**Product**
A self-driving indoor robot that disinfects rooms with a fine airborne mist. We sell it from our catalogue to schools, clinics and cleaning contractors, whose own staff fill, clean and repair it with hand tools.

**Why**
Wiping by hand misses surfaces and takes hours. Staff want to start a route in the evening and leave.

**Volume**
- 800 a year

**Mist**
- 16 L of water-based, mildly corrosive disinfectant on board
- Up to 3 L/h, set by hand
- Droplets under 10 µm, so that they hang in the air
- Released to all sides, at least 1.1 m above the floor, reaching 1.5 m
- Filling opening no higher than 0.9 m, used without tools
- No stuck or leaking valve may put liquid on the floor or the electronics
- Everything the liquid touches can be reached for cleaning

**Driving**
- 0.8 m/s top speed
- Turns round on the spot within a 0.8 m circle
- With a full tank: ramps of 1 in 8, and 10 mm door sills from a standstill
- Emergency stop within 0.25 m on a level floor
- Switched off, it rolls by hand with no more than 50 N

**Size and mass**
- At most 450 mm wide, 650 mm long and 1,450 mm high
- At most 50 kg with an empty tank

**Power**
- 3.5 hours on a charge
- Recharges overnight (8 hours) at our dock, without help and even when flat
- The dock has two sprung contacts, 50 mm apart and 135 mm above the floor, giving up to 6 A. Its infrared beacon is on the centre line, 185 mm up.

**People**
- Touch display and stop button between 0.8 and 1.2 m high
- Finds its way among people and furniture, and speaks to them
- No loose cables outside

The designer's answer:

**What 16 litres and a sill ask for**

The pieces and bought units add up to about 44 kg, over my 40 kg budget but under the limit. With 16 kg of liquid the robot weighs about 60.4 kg, or 592 N. On a 1 in 8 ramp it needs 592 × 0.124 = 73 N, plus 12 N for 2% rolling drag.

The sill is harder. A small caster pushed against a 10 mm edge needs more push than it carries load, and only the driven wheels can give it. The empty robot sets the opposite limit: at 435 N it must still rest on its casters.

**Making droplets from a battery**

Boiling 3 L/h takes about 2 kW, which no battery of this size gives for hours. Fine pressure nozzles need a high-pressure pump, and they clog. Ultrasonic discs at 1.7 MHz raise ripples 8.6 µm long on water and throw off droplets of about 0.34 × 8.6 = 2.9 µm. Eight bought units at 375 mL/h give 3 L/h for 8 × 17 = 136 W.

The discs want a steady depth of about 36 mm. In the tank's floor they would see it fall from 165 mm to nothing, so they get a shallow basin below the tank, fed by a float valve. Two ribs keep them covered as the robot starts and stops.

**A tank with two chimneys**

The tank is 336 mm square. Less its two inner columns it has about 97,000 mm² of area, and × 165 mm that is 16 L. One column is the chimney for the fog. The other is a dome over the air pipe: a 60 mm blower sends filtered air up the pipe, and the air comes down round it into the basin.

This also answers the leak. If the valve sticks open, the basin fills to the tank's level at 705 mm. The air pipe's ports start at 725 mm and the chimney ends at 749 mm, so at rest on a level floor nothing runs out. On a 1 in 8 ramp the liquid stands at 720 mm behind the pipe, and round 24 mm ports, starting at 717 mm, would let it in. So the ports are four slots, 27 mm wide and 16 mm high, which together are still larger than the pipe's bore. The drain hose is parked with its end at about 713 mm.

Tank, lid and basin are moulded polypropylene, which suits the liquid and can be welded. Columns, bosses and seats come out of the mould in one piece, which asks for draft and walls of about 3 mm. The valve pad is fluororubber. The outer box is moulded ABS, and the basin's seal is squeezed between tank and basin, independent of it.

**Three rows of wheels**

With the driven axle 75 mm ahead of the rear wall and casters only in front, the front corners would sweep a circle of 0.96 m. With the driven axle near the middle and casters at both ends the circle is 0.71 m.

Three rows on a change of slope need travel. The caster rows lie 259 and 169 mm from the axle, so a 1 in 8 ramp asks for 259 × 169 / 428 × 0.125 = 13 mm. The driven wheels get 17 mm down and 16 mm up.

A trailing arm would be simple, but drive force loads or unloads it. With an 80 mm arm pivoted at axle height, the 94 N that each wheel must push at the sill shifts 82 N on or off a wheel that carries 170 N. So each wheel slides straight up and down on two 12.7 mm rods in long ball bushings. The tyre stands 42 mm outside the rods, which puts 170 × 42 / 2 = 3.6 N m on each bushing.

**Springs between two limits**

Each wheel has two springs of 2.4 mm wire, 1.50 N/mm, pressed from 111 to 62 mm: 73 N each. Four springs and 46 N of wheel weight put 339 N on the driven wheels, which grip with 204 N at a friction of 0.6.

A 50 mm caster at a 10 mm sill needs √(25² − 15²) / 15 = 1.33 times its load. The full rear pair carries about 141 N, so it asks for 188 N. Larger casters would ask for less, but would raise plate, battery and tank.

Much stronger springs would lift the empty robot off its casters: only 435 − 339 = 96 N is left on four casters.

**Motors without gears**

Each wheel is a bought hub motor, 140 mm over the tyre, rated at 4 N m with a 10 N m peak. The ramp needs 85 × 0.07 / 2 = 3.0 N m at each, and the sill 6.6 N m for a moment. Two bearings inside the hub carry the wheel. The axle's flats are clamped to a milled aluminium carrier by a steel cap.

**Sheet metal below, tube behind**

At 800 a year the base is laser-cut and folded steel: a 3.04 mm bottom plate, a 1.9 mm shelf and a 3.04 mm deck, joined by turned aluminium posts. The posts carry the load, so the skirts come off for service.

The display and stop button need height behind the fog. A welded frame of 38.1 mm square tube with investment-cast corners carries a moulded head there. A mast through the tank would cost volume and stand in the mist. The fog leaves by a 75 mm pipe and four arms at about 1.29 m.

**Power, senses and leads**

The battery is 25.6 V × 25 Ah = 640 Wh. At 180 W it lasts 3.56 hours, and at 6 A it refills in about 4.2 hours. The dock contacts feed it ahead of the main switch, so a flat robot charges.

Lidar, cameras, sonars, dock receiver, computers, motor driver, display and speaker are bought. Power, control and mist boards are made, and coated with polyurethane lacquer against fog, with their plugs masked. Motor leads leave the hollow axles in slack loops, and the head's leads run inside the frame's centre post.

**Building and cleaning it**

The base is built upward from the bottom plate: wheels, battery, shelf, skirts, deck. The frame and head follow, then the atomiser, finished on a bench, and last the pipe, its arms and the loose covers.

To clean the discs, staff drain the tank, undo four case screws, lift the box 145 mm, pull two plugs and draw it forward. Underneath, a hose, three plugs and twelve screws free the basin. A hand reaches the tank's floor through two 102 mm holes once their sieves are out; with one hole, the corner behind the chimney could only be rinsed. The gap round the air pipe is 9 to 11 mm, too narrow to wipe, so the pipe comes out with the basin. It is a push fit there and stands on a stop, so that its ports can't sink below the liquid.

**Check against the brief**

- 16 L: met.
- 3 L/h, droplet size and 1.5 m reach: to be tested. A dial on the front of the box sets the output.
- Mist height: met, 1.29 m, to four sides.
- Filling: met, 755 mm, by a loose lid.
- Valve leaks: met at rest on a level floor by the levels above, as long as the basin's gasket and O-rings are sound. If the tank is refilled to the mark with the valve stuck, a 1 in 8 ramp raises the liquid at the rear air port to 705 + 123 × 0.125 = 720 mm, 5 mm below its edge: met too, at rest or at a steady speed. Uphill starts and hard stops in reverse raise it further, and are to be tested. A stop in reverse from 0.8 m/s in 0.4 s tilts the liquid by 2 / 9.81 = 0.20, which even on the level means 705 + 123 × 0.20 = 730 mm, above the port's edge: missed, so dome and air pipe must first grow taller, and the box with them, as only 4 mm is free under its cover. On the ramp the drain tap must be tight as well: at the parked hose the liquid would stand at 705 + 190 × 0.125 = 729 mm, above the hose's end, which must be parked higher than that.
- Cleaning: met. Discs, valve and basin can be reached, and the tank through its two holes, with a long brush for the two side corners, which lie √(84² + 246²) = 260 mm from the nearer hole's middle. With the air pipe out, a bottle brush reaches up the dome, which is 68 mm wide at its narrowest. The mist pipe and its outlet pull apart by hand and can be brushed through.
- Speed: met, 0.8 m/s.
- Turning circle: met, 0.71 m, or 2 × √(0.225² + 0.305²) = 0.76 m if the brakes widen the base to the full 450 mm.
- Ramp: met. With the wheels 13 mm down they still grip with 157 N against 85 N. Without power the robot creeps on a slope, so it must not be parked there. Each driven wheel needs a spring-applied brake with a hand release, of about 4 N m, half as much again as the 73 × 0.07 / 2 = 2.6 N m that just holds. Only 1 mm is free between hub and carrier, so the base must grow wider for it.
- Sill: missed. The casters need a friction of 0.56, and the driven wheels, climbing the edge themselves, √(70² − 60²) / 60 = 0.60, so a wet or dusty floor may stop it. Even 0.6 leaves nothing over: the tyres need a grippier tread, tested damp and with the weight of brakes and larger battery, or the driven wheels and the casters must both grow.
- Stop: 0.8 × 0.4 / 2 = 0.16 m, met while the controller works. If it doesn't brake, the robot runs 0.8 × 0.4 = 0.32 m before the relay cuts the drives: missed. The relay must drop without delay and leave the stop to the new brakes, whose 2 × 4 / 0.07 = 114 N need about 0.17 m. The price of the grip is that the robot nods on its springs when it stops from top speed nearly empty, or downhill.
- Rolling by hand: drag is about 12 N, but the unpowered driver shorts the motors and adds to it. As 73 N downhill only makes it creep, 50 N is too little: missed. The hand release must also open that short, and the push must then be tested.
- Size: met, about 380 × 565 × 1,305 mm, which leaves 70 mm of width for the two brakes.
- Mass: about 44 kg by estimate, which leaves 6 kg for brakes, wider base and larger battery; to be weighed with them.
- 3.5 hours: to be tested, with under 2% in hand. At full mist the discs, fans and bought electronics take about 166 W with the speaker silent, and converters and boards a little more, which leaves under 14 W for driving. With the brakes' coils it is missed: they need a larger battery, and 30 Ah in the same build is 25 mm taller, where leads now run, so these must be routed anew.
- Recharging: met, 4.2 hours (a 30 Ah battery would take 30 / 6 = 5), with contacts and receiver at the dock's positions. Driving onto the dock unaided is to be tested.
- Display and stop button: met, at 985 and about 1,070 mm. From the front, one reaches past the pipe to the button.
- Finding its way and speaking: equipment fitted; to be tested.
- Cables: met, as all leads run inside base, box, frame and head.
- Repair with hand tools: met for battery, boards, motors, casters and discs, which are held by screws, nuts and plugs.

The welds at the cast corners are made without preheating, so one corner of the first batch is cut through and its hardness measured before the rest are welded.

The model that follows doesn't have the brakes with their hand release, the wider base, the larger battery, the grippier tyres, the taller dome, air pipe and box, the higher hose end or the undelayed stop relay yet, and all of them hold up its release.

design.py (build123d, millimetres) builds the pieces and their assembly, and ends with product, the parts list, where each made piece names the folder of its shop programs. Part 1 of 4:

FILE: design.py
"""Disinfection spray robot: a two-wheel base, a 16 L ultrasonic atomiser, a four-way mist pipe and a head on a rear frame."""

from functools import cache
from itertools import cycle, pairwise
from math import cos, radians, sin, tan

from build123d import *


UP, DOWN, FRONT, REAR, LEFT, RIGHT = (0, 0, 1), (0, 0, -1), (0, -1, 0), (0, 1, 0), (-1, 0, 0), (1, 0, 0)
SIDES = (-1, 1)


def pair(x, y):
    return [(-x, y), (x, y)]


def corners(x, y, about=(0, 0)):
    return [(about[0] + i * x, about[1] + j * y) for j in SIDES for i in SIDES]


def row(count, pitch, middle=0):
    return [middle + (i - (count - 1) / 2) * pitch for i in range(count)]


# Stock gauges, inner bend radii and hole sizes
skin_t, tray_t, shelf_t, plate_t, foot_t, cap_t = 1.21, 1.52, 1.9, 3.04, 4.76, 6.35
bend_r = {skin_t: 1.5, tray_t: 2, shelf_t: 2, plate_t: 3.5}
edge_break = 0.3  # large blanks are brushed on both faces before they are bent; small ones are tumbled
clear = {3: 3.4, 4: 4.5, 5: 5.5, 6: 6.6}
clinch_hole = {3: 4.2, 4: 5.4, 6: 8.7}
standoff_d, stud_d, stud_l = 4.2, 5, 15
grommet_d, grommet_bore, relief_d, relief_l, relief_cables = 22, 18, 16, 42, [(x, 0) for x in row(3, 4.6)]
pilot = {2.9: 2.3, 3.5: 2.8}

# Base
base_half, base_front, base_rear, base_r = 185, -290, 230, 20
base_length, base_y = base_rear - base_front, (base_front + base_rear) / 2
inner_half, inner_front, inner_rear = base_half - skin_t, base_front + skin_t, base_rear - skin_t
skirt_z, plate_z, shelf_top, deck_top = 52, 66, 238, 370
plate_top, shelf_z, deck_z = plate_z + plate_t, shelf_top - shelf_t, deck_top - plate_t
skirt_seam_y = 125
skirt_screws_y, skirt_screws_x = (-170, skirt_seam_y - 12, skirt_seam_y + 12), 135
skirt_screws_z = (plate_z + 18, shelf_top - 13)
window_size, window_z, window_lap, pane_t = (86, 30), 107, 7, 2
slot_back, lip_z, lip_top, crease_z, deck_front = -160, 290, 318, 341, -195
flange_w = 22
deck_screws_front = [(x, deck_front + 9) for x in row(3, 165)]
deck_screws_side = pair(base_half - 12, -60) + pair(base_half - 12, 130)
liner_screws = pair(100, slot_back + 13)
post_af, post_stud, post_tap = 19.05, 12, 18
posts = pair(160, -122) + pair(108, 202)
lower_post_l, upper_post_l = shelf_z - plate_top, deck_z - shelf_top
shelf_grommets, deck_grommet = [(120, -100), (90, 80)] + pair(100, 120), (112, -85)
vent_size = (44, 4)
skirt_vents = [p for z in row(6, 10, 180) for p in pair(125, z)]
door_z, door_size, door_lap = 301, (216, 116), (16, 10)
door_screws, door_vents = corners(100, 36), [p for z in row(6, 10) for p in pair(60, z)]

# Drive wheels and suspension
wheel_d, wheel_w, wheel_x, drum_d = 140, 45, 157, 116
axle_d, axle_flats, axle_y, axle_z = 15, 12, 15, wheel_d / 2  # the axle lies just behind the centre of mass, so that front and rear casters share their load evenly
guide_x, guide_y, rod_d, rod_l, rod_tap = 115, 42, 12.7, 115, 16
rod_af, rod_flat_l = 11, 8  # spanner flats, under the bump stop, where no ball runs
rod_land, rod_groove_d, rod_groove_w, rod_clip_t, stop_washer_t = 2, 10, 1.25, 1.2, 2.5  # an E-clip DIN 6799, 10 and a washer keep the sprung carrier on its rods while the module is out
carrier_w, carrier_l, carrier_r, carrier_z, carrier_top, lug_l = 30, 112, 4, 95, 122, 48
clamp_gap, cap_screw_y, cap_tap = 0.3, 16, 17
lug_z = axle_z - axle_flats / 2 + clamp_gap
bush_d, bush_l, bush_z, bush_play = 22.225, 60.3, carrier_z, 0.03  # long linear ball bushing for a 1/2 inch shaft
droop, bump, bump_d, rebound_d, buffer_bore = 17, 16, 22.5, 24, 12.3  # the foot of an 8 degree ramp takes 15 of droop, its crest 15 of bump
bridge_z, bridge_half, bridge_foot = plate_top + rod_l, 62, 27
bridge_studs = corners(7.5, bridge_half + 19)
spring_wire, spring_d, spring_coils, spring_free, spring_l = 2.4, 29, 12, 111, bridge_z - carrier_top  # the preload gives grip to push the casters over a sill with a full tank, and leaves them on the floor with an empty one
rebound_z = plate_top + rod_land + rod_clip_t + stop_washer_t
rebound_l, bump_l = carrier_z - droop - rebound_z, bridge_z - bush_z - bush_l - bump
well_x, well_half, notch_x, notch_half = 131.5, 74, 72, 27
motor_lead, feedback_lead, lead_clips, clip_drop = 5, 3, pair(66, -118), 6

# Casters
caster_d, caster_w, caster_trail, caster_plate, caster_plate_t, caster_holes, caster_turn = 50, 20, 20, 50, 2.5, 38, 90
casters = corners(145, 214, (0, base_y))
caster_studs = [p for c in casters for p in corners(caster_holes / 2, caster_holes / 2, c)]

# Electrics in the base
battery_size, battery_z = (140, 210, 125), plate_top + tray_t
strap_w, strap_pad, strap_squeeze, battery_lip = 25, 3, 1, 12
straps_y, strap_stud_x = row(2, 170, base_y), 85
driver_at, driver_screws = (0, -200), corners(69, 35)
depth_camera_y, depth_screws, depth_bracket_screws = -261, pair(22.5, 0), pair(56, -14)
computer_at, computer_screws = (0, -50), corners(82, 45)
board_t, board_r = 1.6, 3
power_at, power_size, power_z, main_fuse = (0, 140), (160, 100), plate_z + 12, (-58, -4)
power_screws = [(x, y) for y in row(2, 90) for x in row(3, 75)]
control_at, control_size, control_z, control_screws = (0, 100), (100, 70), shelf_z + 10, corners(45, 30)
power_plugs = {"battery": (-58, -28), "switch": (-58, 26), "drive": (28, -32), "mist": (60, -32), "dock": (-22, 36), "stop": (18, 40), "computer": (68, 0), "head": (68, 20), "control": (50, 40)}
control_plugs = {"power": (32, 27), "drive": (32, -27), "computer": (-20, -27), "mist": (5, -27), "battery": (42, -13), "right sonar": (-34, -15), "left sonar": (-34, 0), "beacon": (-34, 15)}
switch_at, switch_cut = (-58, 185), (22, 30)
sonars, beacon_at, sensor_d, sensor_l = pair(148, 122), (0, 185), 16, 22  # in the rear skirt, for backing onto the dock
junction_at, junction_size, junction_screws, junction_pitch = (36, 185), (56, 20, 24), pair(35, 0), 17  # the head's leads unplug here, behind the service door
dock_z, dock_size, dock_t, contact_x, dock_screw_x, contact_d, contact_h, contact_stud = 135, (120, 44), 6, 25, 51, 25, 14, 22
contact_washer_t, back_nut_h = 1.6, 3  # a back nut holds each contact in the block; the lead's ring terminal is clamped between it and the lock nut, metal on metal
plug_size = {"power": (15, 8), "phase": (20, 8), "feedback": (18, 6), "signal": (10, 6), "supply": (7, 7), "stop": (12, 5)}  # no plug fits another kind's socket
plug_poles, plug_l, plug_depth = {"power": (2, 4.6), "phase": (3, 4.6), "feedback": (8, 1.4), "signal": (4, 1.4), "supply": (2, 1.8), "stop": (4, 1.4)}, 12, 5

# Lidar
lidar_at, lidar_flange, lidar_head, lidar_h = (0, -220), 90, 52, 44
lidar_screws, lidar_socket = corners(27.5, 27.5), (0, 15)

# Atomiser box
box, box_r, top_edge, bottom_edge, box_wall, draft = 358, 31, 25, 19, 3.2, 0.6
box_z, tray_h, box_top = 377, 21, 755
box_fillet = box_wall / 2  # in the inside corners of tray and housing
seam_gap, lap_h, lap_inset, rebate_wall = 1.5, 5, 1.8, 1.5  # the housing rides on the tank, and floats by the gap either way over the tray's lip
seam_z = box_z + tray_h + seam_gap
housing_h, foot_h = box_top - seam_z, box_z - deck_top
feet = corners(130, 120)
lug_y, lug_size, lug_h, lug_screw_z = 90, (4.4, 16), 21, 12
cover, cover_r, cover_t = 294, 14, 3
cover_seam, finger_hole, finger_at = 0.3, 18, (-20, 90)  # one half lifts off for filling
mouth, collar_h, steady_bore, steady_d, spoke_h = 270, 20, 82, 100, 18
tank_screws, cup_floor = pair(115, 0) + [(0, -115), (0, 115)], 3  # through the spokes into the tank's lid
top_lift = 145  # the atomiser rises so far off its tray, is unplugged, and then comes forward from under the head
panel_size, panel_z, panel_y, panel_r = (140, 90), 465, -177.4, 5
gauge_size, gauge_z, gauge_y, gauge_lap = (21, 135), 621, -175.7, 4
dial_d, dial_z, dial_h, dial_swing, dial_ticks, tick_r, tick_l = 46, 3, 22, 135, 11, 29, 5
pot_bush, pot_shaft, pot_flat, pot_l, pot_lug = 10, 6, 1.5, 19.5, 9
box_vents = [(100, z) for z in row(5, 10, 55)]  # air leaves here and by the tray's floor
fan_at, fan_size, fan_holes, fan_h, filter_t = (-98, 451), 80, 71.5, 20, 2.5  # the only intake: filtered, in the rear wall

# Inside of the atomiser
pp_wall = 3
basin_z, basin_h, basin_size, basin_y, basin_r, basin_flange, basin_leg = 452, 81, (219, 228), 27.5, 17, 8, 12
basin_legs, leg_d, leg_socket = pair(98.5, -55) + pair(98.5, 110), 8.5, 5  # under its side walls; they stand in sockets on the tray's cones
clamp_pitch, clamp_out, clamp_boss, ear_size, gusset_h = 76, 11, 10, (22, 18), 30  # twelve screws draw the basin's flange up against the tank
piezos = [(x, y) for y in row(3, 46) for x in row(3, 46) if x or y]
piezo_hole, piezo_ear, piezo_gap, piezo_ear_t = 15, 16, 1.5, 3
piezo_screws = [(x + s * piezo_ear, y) for x, y in piezos for s in SIDES]
blower_at, blower_size, blower_holes, blower_h, riser_d, riser_h, riser_seat = (-45, 98), 60, 50, 25, 59, 70, 50
air_d, air_wall, air_l, air_groove_d, air_groove_in, air_port, air_port_in = 50, 3, 242.5, 47.5, 7, (27, 16), 11  # the air pipe, grooved for an O-ring 47 x 2; its ports start above what a ramp makes of the full level
dome_d, dome_top = 77, 748
slosh_ribs, slosh_rib, slosh_h = [(0, y) for y in row(2, 46)], (136, 2.4), 42
level_at, level_stem = (86, 10), 10
drain_at, sump_d, sump_h, drain_thread, drain_pitch = (72, 88), 25, 4, 13.16, 1.337  # G1/4
drain_elbow_d, drain_drop, drain_bore, barb_l = 19, 20, 7, 16
tap_thread, tap_neck, tap_d, tap_out, tap_turn = 16, 13, 22, 14, 90  # a bulkhead tap in the rear wall
hose_d, hose_bore, hose_r, hose_rise, hose_clip_up = 14, 10, 30, 255, 230  # the outer hose is parked upright, with its end above the full tank's level
gasket_t, gasket_squeeze, gasket_w, stop_rim, spigot_h = 6, 2, 9, 2.2, 12
tank_z, tank_h, tank, tank_r = basin_z + basin_h + gasket_t - gasket_squeeze, 195, 336, 28
lid_lap, lid_mouth, lid_gasket_t, lid_gasket_w, lid_squeeze = 2, mouth + 8.4, 6, 8, 2
lid_step, lid_play, lid_lip, funnel_fall, funnel_flat, chimney_hole = 3.5, 0.3, 7, 4.5, 100, 83.6
hand_hole, hand_at, hand_collar, sieve_d, sieve_wall, sieve_slot, sieve_slots = 102, (-81, -81), (-12, 1), 107, 2, (26, 1), 30  # the filler, and the way to the strainer
hand_holes = [hand_at, (81, 81)]  # the second is the way to the corner behind the chimney
full_level, full_post = 705, 24  # 16 L just cover the sieve's middle post
lamp_at, lamp_socket, lamp_pitch = (0, -150), 8, 2.54  # it lights the liquid behind the level window, through the tank's natural PP
lid_top = box_top - cover_t - box_wall - lid_gasket_t + lid_squeeze
chimney_d, chimney_wall, chimney_top, chimney_socket, baffle_y = 80.6, 2.5, 749, 30, 58
pivot, pivot_d, lever_w, lever_t, valve_arm, float_arm, float_drop = (-88, -45, 501.5), 3, 14, 3, 12, 70, 10
lever_tail, tail_stop = 14, 11  # the tail meets a web on the tank, so that the float never hangs lower than float_drop
float_size, float_h, float_wall, valve_pad, nozzle_bore, pivot_play = (26, 60), 26, 1.2, (8, 2), 4, 0.3
pad_stem, pad_barb, pin_grip = 3, 4, 21.6
pad_neck, pad_proud = (3.8, 1), 0.2  # the pad's head rocks on its neck until it lies flat on the nozzle, and stands proud to take up the pivot's play
valve_at, valve_z = (pivot[0], pivot[1] + valve_arm), pivot[2] + lever_t / 2 + valve_pad[1] / 2
mist_at, mist_size, mist_screws = (0, -138), (130, 64), corners(60, 27)  # it hangs face down under a plate on the basin, so that nothing drips on it
roof_boss, roof_arm, roof_screws = 8, 16, pair(76, -72) + pair(76, -25)
roof_top, mist_standoff = basin_z - roof_boss, 8
mist_plugs = {"supply": (52, -8), "control": (50, 14), "dial": (0, -25), "fan": (-55, 8), "blower": (-55, -8), "level": (28, -25), "lamp": (-38, -25)}
piezo_plugs = [(x, 23) for x in row(8, 11, -5)]

# Mist pipe
pipe_d, pipe_wall, pipe_z, pipe_top = 75, 3, chimney_top - chimney_socket, 1236
flare_d, flare_neck, flare_h = 120, 88, 27
catch_z, catch_h, catch_size, catch_groove = 1, 0.4, (8, 3), (74, 3.9)  # four barbs in the foot snap into a groove of the pipe
hub_z, hub_d, hub_h = 1216, 83, 65
arm_d, arm_bore, arm_rise, arm_turn, arm_z, arm_reach = (38, 33), (33.5, 30), 13, -33, 1257, 183
socket_d, socket_to, arm_spigot, arm_grip = 43, 53, 38.4, 6  # the sockets lie level
arm_collar, arm_butt, arm_key, arm_melt = 3, 0.3, (2, 3), 1  # a collar butts on the socket's mouth, and a key clocks the arm; spigot and key leave room for the weld to sink
socket_play, groove_d, groove_w, groove_in = 0.4, 72.5, 2.8, 14  # for O-rings 72 x 2

# Rear frame
frame_half, frame_y, frame_top, frame_r = 181, 202, 928, 25
tube, tube_wall, tube_r, centre_tube, elbow_leg, elbow_spigot, elbow_wall = 38.1, 1.5, 3, 25.4, 46, 6, 3.5
frame_z, foot_bar_w = deck_top + foot_t, 54
upright_x, upright_l = frame_half - tube / 2, frame_top - elbow_leg - frame_z
crossbar_l, centre_post_l = 2 * (frame_half - elbow_leg), frame_top - tube - frame_z
frame_bolts, cable_way, crush_d, crush_wall, crush_hole = pair(128, frame_y), 18, 9.525, 2, 9.7

# Head, about the joint of its shells and the top of the crossbar
head_y, head_size, head_front, head_rear, head_r, head_edge, head_wall, head_draft = 200, (212, 114), 40, 72, 10, 4, 2.5, 1
head_mid, head_fillet = head_size[1] / 2 + 0.2, 1.2
head_gate_x, head_gate_w, gate_relief, shut_off = 80, 10, 0.8, 5  # the front shell is gated underneath; whatever faces a gate's vestige is relieved
turret_w, turret_top, turret_half, turret_lens = 66, 155, 24, 16
eyes, eye_d, eye_h, eye_hole, eye_recess = pair(42, 62), 52, 9, 40, 1
eye_land, eye_gate = 48.4, 1.2  # an eye is glued on a land
screen_size, screen_window = (165, 100), (155, 88)  # 7 inch panel, 154 x 86 active, facing the rear
head_screws, head_boss_d, head_tube_d = corners(92, 44, (0, head_mid)), 8, 13
bracket_y, bracket_foot, bracket_top, head_bolts = -16, 60, 130.5, pair(42, frame_y - head_y)
camera_screw_x, camera_plate_t, head_computer_screws = 14, 3, corners(29, 24.5, (0, 62))
speaker_at, speaker_screw = (78, head_mid), 22
head_vents, head_vent_d = [p for x in row(4, 8, 62) for y in (36, 48) for p in pair(x, y)], 4  # underneath, out of the falling mist
turret_pane = (44, 34)
stop_at, stop_hole = (55, 45), 22.5  # on top of the head, behind the pipe


# Features. Along "z" a place is (x, y), along "y" it is (x, z), along "x" it is (y, z).

WAY = {"x": Vector(1, 0, 0), "y": Vector(0, 1, 0), "z": Vector(0, 0, 1)}
MIDDLE = ((0, 0),)


def level(axis, at):
    return {"x": Plane.YZ.offset(at), "y": Plane.XZ.offset(-at), "z": Plane.XY.offset(at)}[axis]


def spots(axis, start, at, way=1):
    face = level(axis, start)
    return [Plane(face.from_local_coords(p), face.x_dir, WAY[axis] * way) for p in at]


def pad(axis, span, size, at=MIDDLE, r=0, taper=0, edge=0, mode=Mode.ADD):
    """A circle (size: its diameter) or rectangle, extruded over span. It narrows by taper toward the far end, which is rounded by edge."""
    with BuildPart(mode=Mode.PRIVATE) as tool:
        with BuildSketch():
            if not isinstance(size, tuple):
                Circle(size / 2)
            elif r == min(size) / 2:
                SlotOverall(max(size), min(size), rotation=90 * (size[1] > size[0]))
            elif r:
                RectangleRounded(*size, r)
            else:
                Rectangle(*size)
        extrude(amount=abs(span[1] - span[0]), taper=taper)
        if edge:
            fillet(tool.faces().sort_by(Axis.Z)[-1].edges(), edge)
    with Locations(*spots(axis, span[0], at, 1 if span[1] > span[0] else -1)):
        add(tool.part, mode=mode)


def pocket(axis, span, size, at=MIDDLE, **form):
    pad(axis, span, size, at, mode=Mode.SUBTRACT, **form)


def turned(profile, axis="z", at=MIDDLE, mode=Mode.ADD):
    """A revolved profile of (radius, place along the axis)."""
    with BuildPart(mode=Mode.PRIVATE) as tool:
        with BuildSketch(Plane.XZ):
            Polygon(*profile, align=None)
        revolve(axis=Axis.Z)
    with Locations(*spots(axis, 0, at)):
        add(tool.part, mode=mode)


def ring(bore, outside, start, end):
    return [(bore / 2, start), (outside / 2, start), (outside / 2, end), (bore / 2, end)]


def outline(axis, span, points, mode=Mode.ADD):
    """An extruded polygon; a third number rounds that corner."""
    with BuildSketch(level(axis, span[0]), mode=Mode.PRIVATE) as section:
        Polygon(*(p[:2] for p in points), align=None)
        for u, v, *r in points:
            if any(r):
                fillet(section.vertices().sort_by_distance((u, v))[0], r[0])
    extrude(section.sketch, amount=span[1] - span[0], dir=WAY[axis], mode=mode)


def folded(axis, span, points, t, r=None):
    """A bent strip of thickness t. The metal lies to the left of the points."""
    r, near = r or bend_r[t], [Vector(*p) for p in points]
    ways = [(b - a).normalized() for a, b in pairwise(near)]
    left = [Vector(-w.Y, w.X) for w in ways]
    far = [near[0] + left[0] * t, *(p + (a + b) * t / (1 + a.dot(b)) for p, a, b in zip(near[1:], left, left[1:])), near[-1] + left[-1] * t]
    radii = [(0, 0), *((r + t, r) if a.cross(b).Z > 0 else (r, r + t) for a, b in pairwise(ways)), (0, 0)]
    outline(axis, span, [(p.X, p.Y, k[0]) for p, k in zip(near, radii)] + [(p.X, p.Y, k[1]) for p, k in zip(far, radii)][::-1])


def flange(axis, span, corner, inward, rise, height, t):
    """A flange with a relief at each end. corner: where the outer faces meet; inward: along the sheet; rise: along the flange."""
    c, i, u, zone, relief = Vector(*corner), Vector(*inward), Vector(*rise), bend_r[t] + t, max(t, 1.5)
    gap = [c - i - u, c + i * (zone + t) - u, c + i * (zone + t) + u * (t + 1), c - i + u * (t + 1)]
    outline(axis, (span[0] - relief, span[1] + relief), [(p.X, p.Y) for p in gap], Mode.SUBTRACT)
    line = [c + i * (zone + t), c, c + u * height]
    folded(axis, span, [(p.X, p.Y) for p in (line if u.cross(i).Z > 0 else line[::-1])], t)


def roots(part, axis, height, d, at):
    """The circles of that diameter where bosses meet a wall at that height."""
    centres = [p.origin for p in spots(axis, height, at)]
    return [e for e in part.edges().filter_by(GeomType.CIRCLE) if abs(e.radius - d / 2) < 0.01 and any((e.arc_center - c).length < 0.01 for c in centres)]


def cut_edges(part, t):
    """Where the laser has cut the two faces of a sheet of thickness t, but for the holes of fasteners."""
    beside = {}
    for face in part.faces():
        for edge in face.edges():
            beside.setdefault(edge, []).append(face.normal_at(edge @ 0.5))
    return [e for e, normals in beside.items() if normals[0].get_angle(normals[-1]) > 45 and abs(e.length - t) > 0.01 and not (e.is_closed and e.radius < 5)]


def hexagon(span, af, mode=Mode.ADD):
    with BuildSketch(Plane.XY.offset(span[0]), mode=Mode.PRIVATE) as section:
        RegularPolygon(af / 2, 6, major_radius=False)
    extrude(section.sketch, amount=span[1] - span[0], mode=mode)


def barb(root, way):
    """The outside of a hose tail, from its shoulder to its tip: a land for the clamp, then two ridges."""
    r = hose_bore / 2
    return [(r + out, root + way * z) for out, z in ((0.1, 0), (0.1, 8), (0.6, 8), (0, 11.5), (0.6, 11.5), (-0.6, barb_l))]


def shifted(points, by):
    return [(x + by[0], y + by[1]) for x, y in points]


def less(size, wall):
    return tuple(s - 2 * wall for s in size)


def lean(height, angle=draft):
    return height * tan(radians(angle))


def seat(point, way=UP):
    """A place whose z points that way and whose x lies level."""
    return Plane(point, x_dir=REAR if way[0] else RIGHT, z_dir=way).location


def seats(points, z, way=UP):
    return [seat((x, y, z), way) for x, y in points]


def keyed(kind, tight=0):
    w, h = ((s + tight) / 2 for s in plug_size[kind])
    return [(-w, -h), (w, -h), (w, h - 2), (w - 2, h), (-w, h)]


def sockets(table):
    """Keyed sockets on a bought unit, from a table of (kind, point on its face, way out)."""
    for kind, point, way in table.values():
        with BuildPart(mode=Mode.PRIVATE) as shroud:
            pad("z", (0, plug_depth), less(plug_size[kind], -1.2))
            outline("z", (0, plug_depth), keyed(kind), Mode.SUBTRACT)
        with Locations(seat(point, way)):
            add(shroud.part)


# Base: folded steel, most pieces with their underside on z = 0

def in_modules(points):
    """Places in both wheel modules, given about the middle of the guides."""
    return [(s * (guide_x + x), axle_y + s * y) for s in SIDES for x, y in points]


guides = [(0, -guide_y), (0, guide_y)]
strap_studs = [p for y in straps_y for p in pair(strap_stud_x, y)]
floor_screws = shifted(driver_screws, driver_at) + shifted(depth_bracket_screws, (0, depth_camera_y))
shelf_screws = shifted(computer_screws, computer_at) + shifted(junction_screws, junction_at) + liner_screws


def make_bottom_plate(brushed=True):
    through, tab_h, hole_z = (0, plate_t), 26, skirt_screws_z[0] - plate_z
    with BuildPart() as part:
        pad("z", through, less((2 * base_half, base_length), skin_t + 0.5), [(0, base_y)], r=base_r - 2)
        pocket("z", through, (2 * (base_half - well_x), 2 * well_half), pair(base_half, axle_y), r=4)
        pocket("z", through, (2 * (base_half - notch_x), 2 * notch_half), pair(base_half, axle_y), r=4)
        for s in SIDES:
            for y, w in ((skirt_screws_y[0], 14), (skirt_seam_y, 24)):
                flange("y", (y - w, y + w), (s * inner_half, 0), (-s, 0), (0, 1), tab_h, plate_t)
            flange("x", (s * skirt_screws_x - 14, s * skirt_screws_x + 14), (inner_rear, 0), (-1, 0), (0, 1), tab_h, plate_t)
        pocket("x", (-base_half, base_half), clinch_hole[4], [(y, hole_z) for y in skirt_screws_y])
        pocket("y", (0, base_rear), clinch_hole[4], pair(skirt_screws_x, hole_z))
        pocket("z", through, clear[6], posts + in_modules(guides))
        pocket("z", through, stud_d, caster_studs + in_modules(bridge_studs) + strap_studs)
        pocket("z", through, clinch_hole[4], floor_screws)
        pocket("z", through, standoff_d, shifted(power_screws, power_at))
        if brushed:
            chamfer(cut_edges(part, plate_t), edge_break)
    return part.part


def make_shelf():
    through, hole_z, end = (0, shelf_t), skirt_screws_z[1] - shelf_z, base_r + 4
    with BuildPart() as part:
        pad("z", through, less((2 * base_half, base_length), skin_t + 0.2), [(0, base_y)], r=base_r - skin_t)
        for s in SIDES:
            flange("y", (base_front + end, base_rear - end), (s * inner_half, shelf_t), (-s, 0), (0, -1), flange_w, shelf_t)
        flange("x", (end - base_half, base_half - end), (inner_rear, shelf_t), (-1, 0), (0, -1), flange_w, shelf_t)
        flange("x", (end - base_half, base_half - end), (inner_front + 0.2, shelf_t), (1, 0), (0, -1), flange_w, shelf_t)
        pocket("x", (-base_half, base_half), clinch_hole[4], [(y, hole_z) for y in skirt_screws_y])
        pocket("y", (0, base_rear), clinch_hole[4], pair(skirt_screws_x, hole_z))
        pocket("z", through, clear[6], posts)
        pocket("z", through, 20, shifted([lidar_socket], lidar_at))
        pocket("z", through, clinch_hole[3], shifted(lidar_screws, lidar_at))
        pocket("z", through, clinch_hole[4], shelf_screws)
        pocket("z", through, standoff_d, shifted(control_screws, control_at))
        pocket("z", through, grommet_d, shelf_grommets)
    return part.part


def make_deck(brushed=True):
    through = (0, plate_t)
    with BuildPart() as part:
        outline("z", through, [(-base_half, deck_front, 2), (base_half, deck_front, 2), (base_half, base_rear, base_r), (-base_half, base_rear, base_r)])
        pocket("z", through, clear[6], posts)
        pocket("z", through, clear[4], deck_screws_front + deck_screws_side)
        pocket("z", through, clinch_hole[6], frame_bolts)
        pocket("z", through, stud_d, feet)
        pocket("z", through, grommet_d, [deck_grommet])
        pocket("z", through, relief_d, [(0, frame_y)])
        if brushed:
            chamfer(cut_edges(part, plate_t), edge_break)
    return part.part


def make_front_skirt(brushed=True):
    end = skirt_seam_y - 0.25
    with BuildPart() as part:
        folded("z", (0, shelf_top - skirt_z), [(-base_half, end), (-base_half, base_front), (base_half, base_front), (base_half, end)], skin_t, base_r - skin_t)
        pocket("y", (base_front, inner_front), window_size, [(0, window_z - skirt_z)], r=2)
        pocket("x", (-base_half, base_half), clear[4], [(y, z - skirt_z) for y in skirt_screws_y[:2] for z in skirt_screws_z])
        if brushed:
            chamfer(cut_edges(part, skin_t), edge_break)
    return part.part


def make_rear_skirt(brushed=True):
    end, through, down = skirt_seam_y + 0.25, (inner_rear, base_rear), (0, -skirt_z)
    with BuildPart() as part:
        folded("z", (0, shelf_top - skirt_z), [(base_half, end), (base_half, base_rear), (-base_half, base_rear), (-base_half, end)], skin_t, base_r - skin_t)
        pocket("x", (-base_half, base_half), clear[4], [(skirt_screws_y[2], z - skirt_z) for z in skirt_screws_z])
        pocket("y", through, clear[4], shifted([p for z in skirt_screws_z for p in pair(skirt_screws_x, z)] + pair(dock_screw_x, dock_z), down))
        pocket("y", through, contact_d + 7, shifted(pair(contact_x, dock_z), down))
        pocket("y", through, sensor_d + 0.4, shifted([*sonars, beacon_at], down))
        pocket("y", through, switch_cut, shifted([switch_at], down))
        pocket("y", through, vent_size, shifted(skirt_vents, down), r=2)
        if brushed:
            chamfer(cut_edges(part, skin_t), edge_break)
    return part.part


shell_h = deck_z - shelf_top
nose = [(deck_front, shell_h), (deck_front, crease_z - shelf_top), (base_front, lip_top - shelf_top), (base_front, lip_z - shelf_top)]


def make_upper_shell(brushed=True):
    through, door, r = (inner_rear, base_rear), (0, door_z - shelf_top), bend_r[skin_t]
    side = [nose[0], (*nose[1], r), (*nose[2], r + skin_t), (*nose[3], r + skin_t), (slot_back, nose[3][1], 2), (slot_back, 0), (base_rear + 1, 0), (base_rear + 1, shell_h)]
    with BuildPart() as part:
        folded("z", (0, shell_h), [(base_half, base_front - 1), (base_half, base_rear), (-base_half, base_rear), (-base_half, base_front - 1)], skin_t, base_r - skin_t)
        outline("x", (-base_half - 1, base_half + 1), side, Mode.INTERSECT)
        for s in SIDES:
            flange("y", (posts[0][1] + post_af, base_rear - base_r - 4), (s * base_half, shell_h), (0, -1), (-s, 0), flange_w, skin_t)
        pocket("z", (shell_h - skin_t, shell_h), clinch_hole[4], deck_screws_side)
        pocket("y", through, (door_size[0] - 2 * door_lap[0], door_size[1] - 2 * door_lap[1]), [door], r=8)
        pocket("y", through, clinch_hole[4], shifted(door_screws, door))
        if brushed:
            chamfer(cut_edges(part, skin_t), edge_break)
    return part.part


def make_service_door():
    through = (0, shelf_t)
    with BuildPart() as part:
        pad("z", through, door_size, r=6)
        pocket("z", through, clear[4], door_screws)
        pocket("z", through, vent_size, door_vents, r=2)
    return part.part


def make_hood():
    with BuildPart() as part:
        folded("x", (-inner_half, inner_half), [(deck_front + flange_w, shell_h), *nose, (base_front + 16, nose[3][1])], skin_t)
        pocket("z", (shell_h - skin_t, shell_h), clinch_hole[4], deck_screws_front)
    return part.part


def make_slot_liner():
    roof = nose[3][1] + skin_t
    with BuildPart() as part:
        folded("x", (-inner_half, inner_half), [(base_front + 4, roof), (slot_back, roof), (slot_back, 0), (slot_back + flange_w, 0)], skin_t)
        pocket("z", (0, skin_t), clear[4], liner_screws)
    return part.part


def tapped_m6(start, way, depth):
    """A blind M6 hole with its lead-in, the tap drill's run-out and its point."""
    return [(r, start + way * z) for r, z in ((0, 0), (3.3, 0), (3, 0.3), (3, depth), (2.5, depth), (2.5, depth + 4), (0, depth + 5.5))]


def make_lower_post():
    with BuildPart() as part:
        hexagon((0, lower_post_l), post_af)
        turned(tapped_m6(0, 1, post_tap), mode=Mode.SUBTRACT)
        turned(tapped_m6(lower_post_l, -1, post_tap), mode=Mode.SUBTRACT)
    return part.part


def make_upper_post():
    with BuildPart() as part:
        hexagon((0, upper_post_l), post_af)
        turned([(0, 0), (2.3, 0), (2.3, -2), (3, -2), (3, 0.8 - post_stud), (2.2, -post_stud), (0, -post_stud)])
        turned(tapped_m6(upper_post_l, -1, post_tap), mode=Mode.SUBTRACT)
    return part.part


def make_front_window():
    with BuildPart() as part:
        pad("z", (0, pane_t), less(window_size, -window_lap), r=4)
    return part.part


def make_camera_bracket():
    up = window_z - plate_top
    with BuildPart() as part:
        folded("x", (-64, 64), [(-22, 0), (tray_t, 0), (tray_t, up + 12)], tray_t)
        pocket("z", (0, tray_t), clear[4], depth_bracket_screws)
        pocket("y", (0, tray_t), clear[3], shifted(depth_screws, (0, up)))
    return part.part


def make_battery_tray():
    half, end = battery_size[0] / 2 + 2, battery_size[1] / 2 + 0.5 + tray_t
    with BuildPart() as part:
        folded("x", (-half, half), [(-end, battery_lip), (-end, 0), (end, 0), (end, battery_lip)], tray_t)
        pad("z", (0, tray_t), (2 * strap_stud_x + 20, strap_w), [(0, y - base_y) for y in straps_y], r=3)
        pocket("z", (0, tray_t), clear[5], shifted(strap_studs, (0, -base_y)))
    return part.part


def make_battery_strap():
    half, top, end = battery_size[0] / 2 + 0.8, battery_size[2] + strap_pad - strap_squeeze, strap_stud_x + 10
    with BuildPart() as part:
        folded("y", (-strap_w / 2, strap_w / 2), [(-end, 0), (-half, 0), (-half, top), (half, top), (half, 0), (end, 0)], tray_t)
        pocket("z", (0, tray_t), clear[5], pair(strap_stud_x, 0))
    return part.part


def make_strap_pad():
    with BuildPart() as part:
        pad("z", (0, strap_pad), (battery_size[0] - 10, strap_w), r=2)
    return part.part


def make_contact_block():
    with BuildPart() as part:
        pad("z", (0, dock_t), dock_size, r=5)
        pocket("z", (0, dock_t), clear[6], pair(contact_x, 0))
        pocket("z", (0, dock_t), clear[4], pair(dock_screw_x, 0))
    return part.part


def make_charge_contact():
    r = contact_d / 2
    with BuildPart() as part:
        turned([(0, contact_h), (r - 1, contact_h), (r, contact_h - 1), (r, 0), (2.3, 0), (2.3, -2), (3, -2), (3, 0.8 - contact_stud), (2.2, -contact_stud), (0, -contact_stud)])
    return part.part


# Wheel module, about the middle of its guides

def make_carrier():
    """z = 0 at the axle, whose flats are clamped in the groove."""
    low, top, lug = carrier_z - axle_z, carrier_top - axle_z, lug_z - axle_z
    with BuildPart() as part:
        pad("z", (low, top), (carrier_w, carrier_l), r=carrier_r)
        pad("z", (lug, low), (carrier_w, lug_l))
        pocket("z", (lug, axle_flats / 2), (carrier_w, axle_d + 0.2))
        b = bush_d / 2
        turned([(0, low), (b, low), (b, top - 0.4), (b + 0.4, top), (0, top)], at=guides, mode=Mode.SUBTRACT)
        turned(tapped_m6(lug, 1, cap_tap), at=[(0, s * cap_screw_y) for s in SIDES], mode=Mode.SUBTRACT)
    return part.part


def make_axle_cap():
    with BuildPart() as part:
        pad("z", (0, cap_t), (carrier_w - 2, lug_l + 2), r=3)
        pocket("z", (0, cap_t), clear[6], [(0, s * cap_screw_y) for s in SIDES])
    return part.part


def make_guide_rod():
    r = rod_d / 2
    with BuildPart() as part:
        turned([(0, 0), (r - 0.5, 0), (r, 0.5), (r, rod_l - 0.5), (r - 0.5, rod_l), (0, rod_l)])
        turned(tapped_m6(0, 1, rod_tap), mode=Mode.SUBTRACT)
        turned(tapped_m6(rod_l, -1, rod_tap), mode=Mode.SUBTRACT)
        turned(ring(rod_groove_d, rod_d, rod_land, rod_land + rod_groove_w), mode=Mode.SUBTRACT)
        pocket("z", (rod_l - rod_flat_l, rod_l), (rod_d, 2), [(0, s * (rod_af / 2 + 1)) for s in SIDES])
    return part.part


def make_bridge():
    end = bridge_half + plate_t + bridge_foot
    with BuildPart() as part:
        folded("x", (-carrier_w / 2, carrier_w / 2), [(-end, 0), (-bridge_half, 0), (-bridge_half, rod_l), (bridge_half, rod_l), (bridge_half, 0), (end, 0)], plate_t)
        pocket("z", (rod_l, rod_l + plate_t), clear[6], guides)
        pocket("z", (0, plate_t), clear[5], bridge_studs)
    return part.part


def sleeve(bore, outside, length):
    with BuildPart() as part:
        turned(ring(bore, outside, 0, length))
    return part.part


def make_spring():
    return sleeve(spring_d - 2 * spring_wire, spring_d, spring_l)


def make_bump_stop():
    return sleeve(buffer_bore, bump_d, bump_l)


def make_rebound_stop():
    return sleeve(buffer_bore, rebound_d, rebound_l)


def make_bush():
    """Its balls are not drawn"""
    r = (bush_d - bush_play) / 2
    with BuildPart() as part:
        turned([(rod_d / 2 + 0.03, 0), (r - 0.4, 0), (r, 0.4), (r, bush_l - 0.4), (r - 0.4, bush_l), (rod_d / 2 + 0.03, bush_l)])
    return part.part


# Atomiser box

def box_body(height, inset=0):
    """The box from its seam (z = 0) up or down to height, or the room that lies inset inside it."""
    way = height / abs(height)
    with BuildPart(mode=Mode.PRIVATE) as part:
        pad("z", (0, height - way * inset), less((box, box), inset), r=box_r - inset, taper=draft, edge=(top_edge if way > 0 else bottom_edge) - inset)
    return part.part


lug_x = box / 2 - box_wall - 0.1
case_screws = [(s * lug_y, lug_screw_z) for s in SIDES]
fan_screws, blower_screws = corners(fan_holes / 2, fan_holes / 2), corners(blower_holes / 2, blower_holes / 2, blower_at)
cone_h, cone_d, tray_foot_d, tray_collar_d = basin_z - basin_leg - box_z, 24, 26, 33
tray_slots = [(x, 0) for x in row(7, 9, 108)]
hose_z = basin_z - sump_h - drain_drop
tap_at = (drain_at[0], hose_z + lean(tap_neck + barb_l / 2))  # the wall leans, and the tap's tail with it


def make_tray():
    """z = 0 under its floor."""
    w, lap, top, half = box_wall, tray_h + lap_h, tray_h + lug_h, lug_size[1]
    side = [(lug_x + 2, 0), (lug_x + 1, lap - 1), (lug_x, lap - 1), (lug_x - lean(top - lap + 1), top), (lug_x - lug_size[0] + 0.3, top), (lug_x - lug_size[0] - 0.2, 0)]
    with BuildPart() as lugs:
        for s, at in corners(1, lug_y):
            with BuildPart(mode=Mode.PRIVATE) as lug:
                outline("y", (at - half, at + half), [(s * u, z) for u, z in side])
                pad("z", (0, top), (2 * box, lug_size[1]), [(0, at)], taper=draft, mode=Mode.INTERSECT)
            add(lug.part)
        with BuildPart(mode=Mode.PRIVATE) as bowl:
            with Locations((0, 0, tray_h)):
                add(box_body(-tray_h, w / 2))
            pad("z", (tray_h, top), (box, box))
        add(bowl.part, mode=Mode.INTERSECT)
    with BuildPart() as part:
        with Locations((0, 0, tray_h)):
            add(box_body(-tray_h))
        pad("z", (tray_h, lap), less((box, box), lap_inset), r=box_r - lap_inset, taper=1)
        pocket("z", (lap, w), less((box, box), w - lean(lap_h)), r=box_r - w + lean(lap_h), taper=draft, edge=bottom_edge - w)
        add(lugs.part)
        pocket("z", (0, tray_h - 2), (3.4, lug_size[1] - 4), corners(lug_x - 0.9, lug_y), taper=1)
        pocket("x", (-box / 2, box / 2), 4, shifted(case_screws, (0, tray_h + seam_gap)))
        pad("z", (0, -foot_h), tray_foot_d, feet + basin_legs, taper=5)  # the cones stand on the deck, so the floor carries no liquid
        pocket("z", (w, 3 - foot_h), 20, feet, taper=5, edge=box_fillet)
        pocket("z", (-foot_h, 0), stud_d + 1, feet)
        pad("z", (w, cone_h), cone_d, basin_legs, taper=2, edge=2)
        pocket("z", (-foot_h, cone_h - 3), cone_d - 5, basin_legs, taper=2, edge=box_fillet)
        pad("z", (cone_h, cone_h + leg_socket), leg_d + 6.5, basin_legs, taper=1)
        pocket("z", (cone_h + leg_socket, cone_h), leg_d + 4, basin_legs, taper=15)
        pocket("z", (w, 0), (5, 70), tray_slots, r=2.5, taper=3)
        pad("z", (w, 12), tray_collar_d, [deck_grommet], taper=1)
        pocket("z", (0, 12), 28.4, [deck_grommet], taper=1)
        fillet(roots(part, "z", w, cone_d, basin_legs) + roots(part, "z", w, tray_collar_d, [deck_grommet]) + roots(part, "z", 0, tray_foot_d, feet + basin_legs), box_fillet)
    return part.part


def front_openings(feature):
    """The recesses for the panel and the level window, and the holes behind them."""
    front, dial, gauge = -box / 2 - 1, [(0, panel_z - seam_z)], [(0, gauge_z - seam_z)]
    feature("y", (front, panel_y), less(panel_size, -0.3), dial, r=panel_r)
    feature("y", (front, front + 8), 40, dial, taper=1)
    feature("y", (front, gauge_y), less(gauge_size, -0.3), gauge, r=(gauge_size[0] + 0.6) / 2)
    feature("y", (front, front + 10), less(gauge_size, gauge_lap), gauge, r=gauge_size[0] / 2 - gauge_lap, taper=1)


def rear_openings(feature):
    """Vents, the fan's intake and the hole for the tap."""
    through, down = (box / 2 + 1, box / 2 - 7), (0, -seam_z)
    feature("y", through, vent_size, box_vents, r=2, taper=1)
    feature("y", through, fan_size - 4, shifted([fan_at], down), taper=1)
    feature("y", through, 5.4, shifted(shifted(fan_screws, fan_at), down), taper=1)
    feature("y", through, tap_thread + 0.6, shifted([tap_at], down), taper=1)


def case_slots(feature, span):
    feature("x", span, (clear[3], clear[3] + 2 * seam_gap), case_screws, r=clear[3] / 2)


def make_housing():
    """z = 0 at the seam."""
    w, ledge = box_wall, housing_h - cover_t
    with BuildPart() as room:  # a collar leads what is poured into the tank's lid
        add(box_body(housing_h, w))
        pocket("z", (housing_h, ledge - w), (cover + 7, cover + 7), r=cover_r + 3.5, taper=3)
        pocket("z", (housing_h, housing_h - collar_h), (mouth + 6.4, mouth + 6.4), r=cover_r + 3.2, taper=draft)
        fillet(room.faces().filter_by(Plane.XY).sort_by(Axis.Z)[-2].inner_wires()[0].edges(), box_fillet)
    with BuildPart() as part:
        add(box_body(housing_h))
        add(room.part, mode=Mode.SUBTRACT)
        pocket("z", (0, lap_h + 1), less((box, box), rebate_wall), r=box_r - rebate_wall, taper=1)
        pocket("z", (housing_h, ledge), (cover + 1, cover + 1), r=cover_r + 0.5, taper=2)
        pocket("z", (housing_h - collar_h, housing_h), (mouth + 0.8, mouth + 0.8), r=cover_r + 0.4, taper=draft)
        pad("z", (ledge, housing_h), steady_d, taper=2)  # a ring on four spokes steadies the chimney
        pad("z", (ledge, ledge - spoke_h), steady_bore + 2 * w, taper=1)
        for size in ((w, mouth + 4), (mouth + 4, w)):
            pad("z", (ledge, ledge - spoke_h), size, taper=1)
        pad("z", (ledge, ledge - spoke_h), 13, tank_screws, taper=1)
        pocket("z", (ledge, ledge - spoke_h + cup_floor), 8.4, tank_screws, taper=1)
        pocket("z", (ledge - spoke_h, ledge), 4, tank_screws)
        pocket("z", (ledge - spoke_h, housing_h), steady_bore + 0.8, taper=1)
        flanks = part.edges().filter_by_position(Axis.Z, ledge - spoke_h / 2 - 1, ledge - spoke_h / 2 + 1)
        fillet([e for e in flanks if w / 4 < min(abs(e.center().X), abs(e.center().Y)) < w / 2], box_fillet)  # where the spokes meet ring, bosses and collar
        front_openings(pocket)
        rear_openings(pocket)
        case_slots(pocket, (-box / 2, box / 2))
    return part.part


def cover_half(side):
    """It lies in the housing's recess, on the ledge and the spokes, and passes the pipe's flare."""
    with BuildPart(mode=Mode.PRIVATE) as part:
        pad("z", (0, cover_t), (cover, cover), r=cover_r)
        pocket("z", (0, cover_t), (cover + cover_seam, cover), [(-side * cover / 2, 0)])
        pocket("z", (0, cover_t), flare_d + 1)
    return part.part


def make_cover():
    return cover_half(1)


def make_filler_lid():
    with BuildPart() as part:
        add(cover_half(-1))
        pocket("z", (0, cover_t), finger_hole, [finger_at])  # it also vents the tank
    return part.part


def make_panel():
    with BuildPart() as part:
        pad("z", (0, pane_t), panel_size, r=panel_r)
        pocket("z", (0, pane_t), pot_bush + 0.3)
        pocket("z", (0, pane_t), 3, [(pot_lug, 0)])
        with Locations((0, 0, pane_t)), PolarLocations(tick_r, dial_ticks, 90 - dial_swing, 2 * dial_swing, endpoint=True):
            Box(tick_l, 0.3, 0.6, mode=Mode.SUBTRACT)
    return part.part


def make_level_window():
    with BuildPart() as part:
        pad("z", (0, pane_t), gauge_size, r=gauge_size[0] / 2)
    return part.part

def make_dial():
    """z = 0 at the back of the panel. The bore is that of a 6 mm D-shaft."""
    low, hub, roof = dial_z, 12, pot_l
    with BuildPart() as bore:
        r = (pot_shaft - 0.09) / 2
        turned([(0, hub), (r + 0.4, hub), (r, roof - 6.5), (r, roof), (0, roof)])
        outline("x", (-pot_shaft, pot_shaft), [(-pot_flat, roof), (-pot_flat, roof - 6.5), (-pot_flat - 0.4, hub), (-pot_shaft, hub), (-pot_shaft, roof)], Mode.SUBTRACT)
    with BuildPart() as part:
        pad("z", (low, dial_h), dial_d, taper=3, edge=2.5)
        pocket("z", (low, roof), dial_d - 4.6, taper=3, edge=1)
        pad("z", (roof, hub), 10, taper=1)
        add(bore.part, mode=Mode.SUBTRACT)
        pocket("z", (hub, roof - 1), (12, 1.6), taper=1)  # the slit hub springs onto the shaft
        pocket("z", (dial_h, dial_h - 0.5), (1.6, 10), [(0, 13)], r=0.8)
    return part.part


basin_half = [s / 2 for s in basin_size]
clamps = [*(Pos(0, basin_y) * Rot(0, 0, 90 * i) * Pos(basin_half[i % 2] + clamp_out, u) for i in range(4) for u in row(2, clamp_pitch)),  # each with its x pointing away from the basin
          *(Pos(x, y) * Rot(0, 0, turn) * Pos(basin_r + clamp_out, 0) for (x, y), turn in zip(corners(basin_half[0] - basin_r, basin_half[1] - basin_r, (0, basin_y)), (225, 315, 135, 45)))]
clamp_screws = [(p.position.X, p.position.Y) for p in clamps]
ear_out = ear_size[1] / 2 - 1


def clamp_ear():
    """About its screw, with z = 0 on the basin's rim. A gusset at each side ties it to the wall."""
    root, middle = ear_out - ear_size[0], ear_out - ear_size[0] / 2
    with BuildPart(mode=Mode.PRIVATE) as part:
        pad("z", (-pp_wall, -gusset_h), (ear_size[0] - 2, 2), [(middle - 1, s * (ear_size[1] / 2 - 2.2)) for s in SIDES], taper=draft)
        outline("y", (-ear_size[1], ear_size[1]), [(ear_out - 3, -pp_wall), (ear_out, -pp_wall), (ear_out, -gusset_h), (root, -gusset_h)], Mode.SUBTRACT)
        pad("z", (0, -pp_wall), ear_size, [(middle, 0)], r=3, taper=2)
    return part.part


def make_basin():
    """z = 0 under its floor."""
    w, mid, seat_r, stop_r, lead_in = pp_wall, [(0, basin_y)], (air_d + socket_play) / 2, air_d / 2 - air_wall, 3  # the air pipe stands on a stop in the riser
    with BuildPart() as part:
        pad("z", (basin_h, 0), basin_size, mid, r=basin_r, taper=1, edge=5)
        pad("z", (basin_h, basin_h - w), less(basin_size, -basin_flange), mid, r=basin_r + basin_flange, taper=2)
        with Locations((0, 0, basin_h)), Locations(*clamps):
            add(clamp_ear())
        pocket("z", (basin_h, basin_h - w), clear[4], clamp_screws)
        pocket("z", (basin_h, w), less(basin_size, w), mid, r=basin_r - w, taper=1, edge=2)
        pad("z", (w, riser_h), riser_d, [blower_at], taper=1.1)
        turned([(0, 0), (riser_d / 2 - 2.2, 0), (seat_r + 0.1, riser_seat - 2), (stop_r, riser_seat - 2), (stop_r, riser_seat), (seat_r, riser_seat), (seat_r + lean(riser_h - lead_in - riser_seat), riser_h - lead_in), (seat_r + 1.5, riser_h), (0, riser_h)], at=[blower_at], mode=Mode.SUBTRACT)
        pad("z", (w, slosh_h), slosh_rib, slosh_ribs, taper=draft)  # they keep the discs covered as the robot starts and stops
        pad("z", (w, 12.5), 6.6, piezo_screws, taper=1)
        pocket("z", (0, 10), pilot[2.9] + 0.1, piezo_screws, taper=draft)
        pocket("z", (0, w), piezo_hole, piezos)
        pad("z", (w, 11), 7.5, blower_screws, taper=1)
        pocket("z", (0, 8.5), pilot[3.5], blower_screws)
        pad("z", (0, -basin_leg), leg_d, basin_legs, taper=1)
        pocket("z", (-basin_leg, 0), leg_d - 4.5, basin_legs, taper=1)
        pad("z", (0, -roof_boss), 8.5, roof_screws, taper=1)
        pocket("z", (-roof_boss, 1), pilot[3.5], roof_screws)
        pocket("z", (0, w), level_stem + 0.4, [level_at])
        pad("z", (0, -sump_h), sump_d + 2 * w, [drain_at], taper=2)  # the drain bush's flange lies below the floor
        pocket("z", (w, w - sump_h), sump_d, [drain_at], taper=2)
        pocket("z", (w - sump_h, -sump_h), drain_thread + 0.4, [drain_at])
    return part.part


def make_board_roof():
    """Its arms pass between the oscillators and the basin's legs."""
    x, end = roof_screws[-1][0], roof_screws[-1][1] + roof_arm / 2
    front, back = (mist_at[1] + s * (mist_size[1] / 2 + 2) for s in SIDES)
    half = [(x + roof_arm / 2, front, 3), (x + roof_arm / 2, end, 3), (x - roof_arm / 2, end, 3), (x - roof_arm / 2, back, 4)]
    with BuildPart() as part:
        outline("z", (0, tray_t), half + [(-p[0], *p[1:]) for p in half[::-1]])
        pocket("z", (0, tray_t), 4, roof_screws)
        pocket("z", (0, tray_t), standoff_d, shifted(mist_screws, mist_at))
    return part.part


def make_basin_gasket():
    out = gasket_w - pp_wall - 0.8
    size = less(basin_size, -out)
    with BuildPart() as part:
        pad("z", (0, gasket_t), size, r=basin_r + out)
        pocket("z", (0, gasket_t), less(size, gasket_w), r=basin_r - pp_wall)
    return part.part


chimney_h, dome_h = chimney_top - tank_z, dome_top - tank_z
air_z = basin_z + riser_seat  # its top has 1 of play under the dome's roof
chimney_root, socket_r = chimney_d + 2 * lean(chimney_h), (pipe_d + socket_play) / 2
cheeks = [(pivot[0] + s * (lever_w / 2 + 2), pivot[1]) for s in SIDES]


def make_tank():
    """z = 0 under its floor."""
    w, mid, spigot = pp_wall, [(0, basin_y)], less(basin_size, pp_wall + 0.5)
    rim, stop, step = less(basin_size, -basin_flange), gasket_t - gasket_squeeze, chimney_h - chimney_socket
    with BuildPart() as part:
        pad("z", (tank_h, 0), (tank, tank), r=tank_r, taper=draft, edge=9)
        pocket("z", (tank_h, w), less((tank, tank), w), r=tank_r - w, taper=draft, edge=9 - w)
        pad("z", (0, -stop), rim, mid, r=basin_r + basin_flange, taper=2)  # lands on the basin's flange once the gasket is squeezed
        pocket("z", (-stop, 0), less(rim, stop_rim), mid, r=basin_r + basin_flange - stop_rim, taper=2)
        pad("z", (0, -spigot_h), spigot, mid, r=basin_r - w, taper=3)  # it centres the basin, and stiffens the floor between the screws
        pocket("z", (-spigot_h, 0), less(spigot, 2), mid, r=basin_r - w - 2, taper=1)
        pad("z", (0, -stop), clamp_boss, clamp_screws, taper=1)  # blind bosses outside the gasket, for M4 inserts
        pad("z", (0, 7.5), clamp_boss, clamp_screws, taper=1)
        pocket("z", (-stop, 4.5), 5, clamp_screws)
        pad("z", (0, -lamp_socket), 8.6, [lamp_at], taper=1)
        pocket("z", (-lamp_socket, 0), 4.9, [lamp_at])
        pad("z", (0, chimney_h), chimney_root, taper=draft)
        bore, shoulder = chimney_root / 2 - chimney_wall, pipe_d / 2 - pipe_wall  # the mist pipe stands in the chimney's socket
        turned([(0, 0), (bore, 0), (bore - lean(step - 5), step - 5), (shoulder, step - 2), (shoulder, step), (socket_r, step), (socket_r + lean(chimney_socket - 2), chimney_h - 2), (socket_r + 1.4, chimney_h), (0, chimney_h)], mode=Mode.SUBTRACT)
        pad("z", (w, dome_h), dome_d - lean(2 * w), [blower_at], taper=draft, edge=5)  # the air turns in this dome and comes down round its pipe
        pocket("z", (0, dome_h - chimney_wall), dome_d - 2 * chimney_wall, [blower_at], taper=draft, edge=5 - chimney_wall)
        pad("z", (dome_h - chimney_wall, dome_h - chimney_wall - 4), air_d + 3.6, [blower_at], taper=1)
        pocket("z", (dome_h - chimney_wall - 4, dome_h - chimney_wall), air_d + socket_play, [blower_at], taper=1)
        pad("z", (0, -30), (140, 2.4), [(0, baffle_y)], taper=draft)
        web = pivot[2] + lever_t / 2 / cos(radians(float_drop)) + lean(tail_stop, float_drop) - tank_z
        pad("z", (0, web), (lever_w + 6, 2.4), [(pivot[0], pivot[1] - tail_stop + 1.2 + lean(web))], taper=draft)
        pad("z", (0, pivot[2] - 5 - tank_z), (3.6, 12), cheeks, taper=draft)
        pocket("x", (pivot[0] - 15, pivot[0] + 15), pivot_d - 0.1, [(pivot[1], pivot[2] - tank_z)])  # the pin's head and clip keep it in
        tip = valve_z - tank_z
        turned([(0, tip), (2.8, tip), (3.8, tip + 3), (4.4, 0), (0, 0)], at=[valve_at])
        pad("z", (w, w + 6), 16, [valve_at], taper=draft)
        pocket("z", (w + 6, w), 12, [valve_at], taper=1)
        for size in ((18, 3), (3, 18)):  # the tank drains down to its floor
            pocket("z", (w + 6, w), size, [valve_at], taper=1)
        pocket("z", (w, tip), nozzle_bore + lean(2 * (w - tip)), [valve_at], taper=draft)
    return part.part


lid_h, lid_mouth_r = lid_top - tank_z - tank_h, cover_r + (lid_mouth - mouth) / 2


def funnel(drop, mode):
    """All that lies above the lid's dished floor, lowered by drop."""
    reach = 0.75 * lid_mouth
    turned([(0, -funnel_fall - drop), (funnel_flat / 2, -funnel_fall - drop), (reach, -drop), (reach, lid_h), (0, lid_h)], mode=mode)


lid_boss_top = box_top - cover_t - spoke_h - tank_z - tank_h


def make_tank_lid():
    """z = 0 on the tank's rim. Its flange covers the rim and stands out for the fillet weld, and a tapered lip centres it.
    Each hand hole takes a sieve; what is spilt beside them runs in by the narrow gap round the chimney."""
    w, size, r = pp_wall, (tank, tank), tank_r
    with BuildPart() as bowl:
        pad("z", (lid_h, -funnel_fall - w - 1), less((lid_mouth, lid_mouth), -w), r=lid_mouth_r + w, taper=2)
        funnel(w, Mode.INTERSECT)
    with BuildPart() as hollow:
        pad("z", (lid_h, -funnel_fall - 1), (lid_mouth, lid_mouth), r=lid_mouth_r, taper=2)
        funnel(0, Mode.INTERSECT)
    with BuildPart() as part:
        pad("z", (0, lid_h), less(size, lid_step), r=r - lid_step, taper=1, edge=6)
        pad("z", (0, w), less(size, -lid_lap), r=r + lid_lap, taper=1)
        pad("z", (0, -lid_lip), less(size, w + lid_play), r=r - w - lid_play, taper=8)
        pocket("z", (-lid_lip, lid_h - w), less(size, lid_step + w - 0.2), r=r - lid_step - w, taper=1, edge=6 - w)
        add(bowl.part)
        add(hollow.part, mode=Mode.SUBTRACT)
        pocket("z", (0, -funnel_fall - w - 1), chimney_hole, taper=2)
        for end in hand_collar:
            pad("z", (-funnel_fall, end), sieve_d + 0.6, hand_holes, taper=1)
        pocket("z", hand_collar[::-1], hand_hole + lean(2 * (hand_collar[1] - hand_collar[0]), 1), hand_holes, taper=1)
        pad("z", (-funnel_fall, lid_boss_top), 8, tank_screws, taper=1)
        pad("z", (-funnel_fall, lid_boss_top - 15), 8, tank_screws, taper=1)
        pocket("z", (lid_boss_top, lid_boss_top - 12.5), pilot[3.5], tank_screws)
        pocket("z", (0, -funnel_fall - w - 1), dome_d - 1.5, [blower_at], taper=2)
    return part.part


sieve_z = tank_z + tank_h + hand_collar[1]
sieve_floor, sieve_post = gauge_z + gauge_size[1] / 2 - gauge_lap - sieve_z, full_level - sieve_z


def make_filler_sieve():
    """z = 0 under its flange. Its floor lies level with the top of the level window, and its post, by which it is lifted out, is the full mark."""
    w, r, post, low = sieve_wall, hand_hole / 2 - 0.3, full_post / 2, sieve_floor - sieve_wall
    foot = r - lean(-low, 3)
    with BuildPart() as part:
        turned([(0, sieve_post), (post - 1, sieve_post), (post, sieve_floor), (foot - w, sieve_floor), (r - w, w), (sieve_d / 2, w), (sieve_d / 2, 0), (r, 0),
                (foot, low), (post - w, low), (post - w - 1, sieve_post - w), (0, sieve_post - w)])
        with Locations((0, 0, sieve_floor - w / 2)), PolarLocations((post + foot) / 2, sieve_slots):
            Box(*sieve_slot, w, mode=Mode.SUBTRACT)
    return part.part


def make_air_pipe():
    with BuildPart() as part:
        turned(ring(air_d - 2 * air_wall, air_d, 0, air_l))
        chamfer(part.edges().filter_by(GeomType.CIRCLE).group_by(SortBy.RADIUS)[-1], 1)
        turned(ring(air_groove_d, air_d, air_groove_in - groove_w / 2, air_groove_in + groove_w / 2), mode=Mode.SUBTRACT)
        for axis in "xy":
            pocket(axis, (-air_d, air_d), air_port, [(0, air_l - air_port_in)], r=4)
    return part.part


def make_lid_gasket():
    """Closed-cell EPDM. It seals the lid to the housing, so that what is poured in stays out of the dry bay."""
    with BuildPart() as part:
        pad("z", (0, lid_gasket_t), less((lid_mouth, lid_mouth), -lid_gasket_w), r=lid_mouth_r + lid_gasket_w)
        pocket("z", (0, lid_gasket_t), (lid_mouth, lid_mouth), r=lid_mouth_r)
    return part.part


def make_float_lever():
    """About its pivot, with the lid of the float at its end."""
    h, lid = lever_t / 2, [(0, float_arm)]
    with BuildPart() as part:
        pad("z", (-h, h), (lever_w, float_arm + lever_tail), [(0, (float_arm - lever_tail) / 2)])
        pad("z", (-h, h), float_size, lid, r=6)
        pad("x", (-lever_w / 2, lever_w / 2), 7)
        pocket("x", (-lever_w / 2, lever_w / 2), pivot_d + pivot_play)
        pocket("z", (h, h - valve_pad[1] / 2), valve_pad[0] + 0.4, [(0, valve_arm)])
        pocket("z", (-h, h), pad_stem, [(0, valve_arm)])
        pad("z", (-h, -h - 2), less(float_size, float_wall + 0.1), lid, r=6 - float_wall, taper=5)
        pocket("z", (-h - 2, -h), less(float_size, float_wall + 1.5), lid, r=3.4)
    return part.part


def make_float_cup():
    """z = 0 at its rim."""
    with BuildPart() as part:
        pad("z", (0, -float_h), float_size, r=6, taper=1, edge=3)
        pocket("z", (0, float_wall - float_h), less(float_size, float_wall), r=6 - float_wall, taper=1, edge=3 - float_wall)
    return part.part
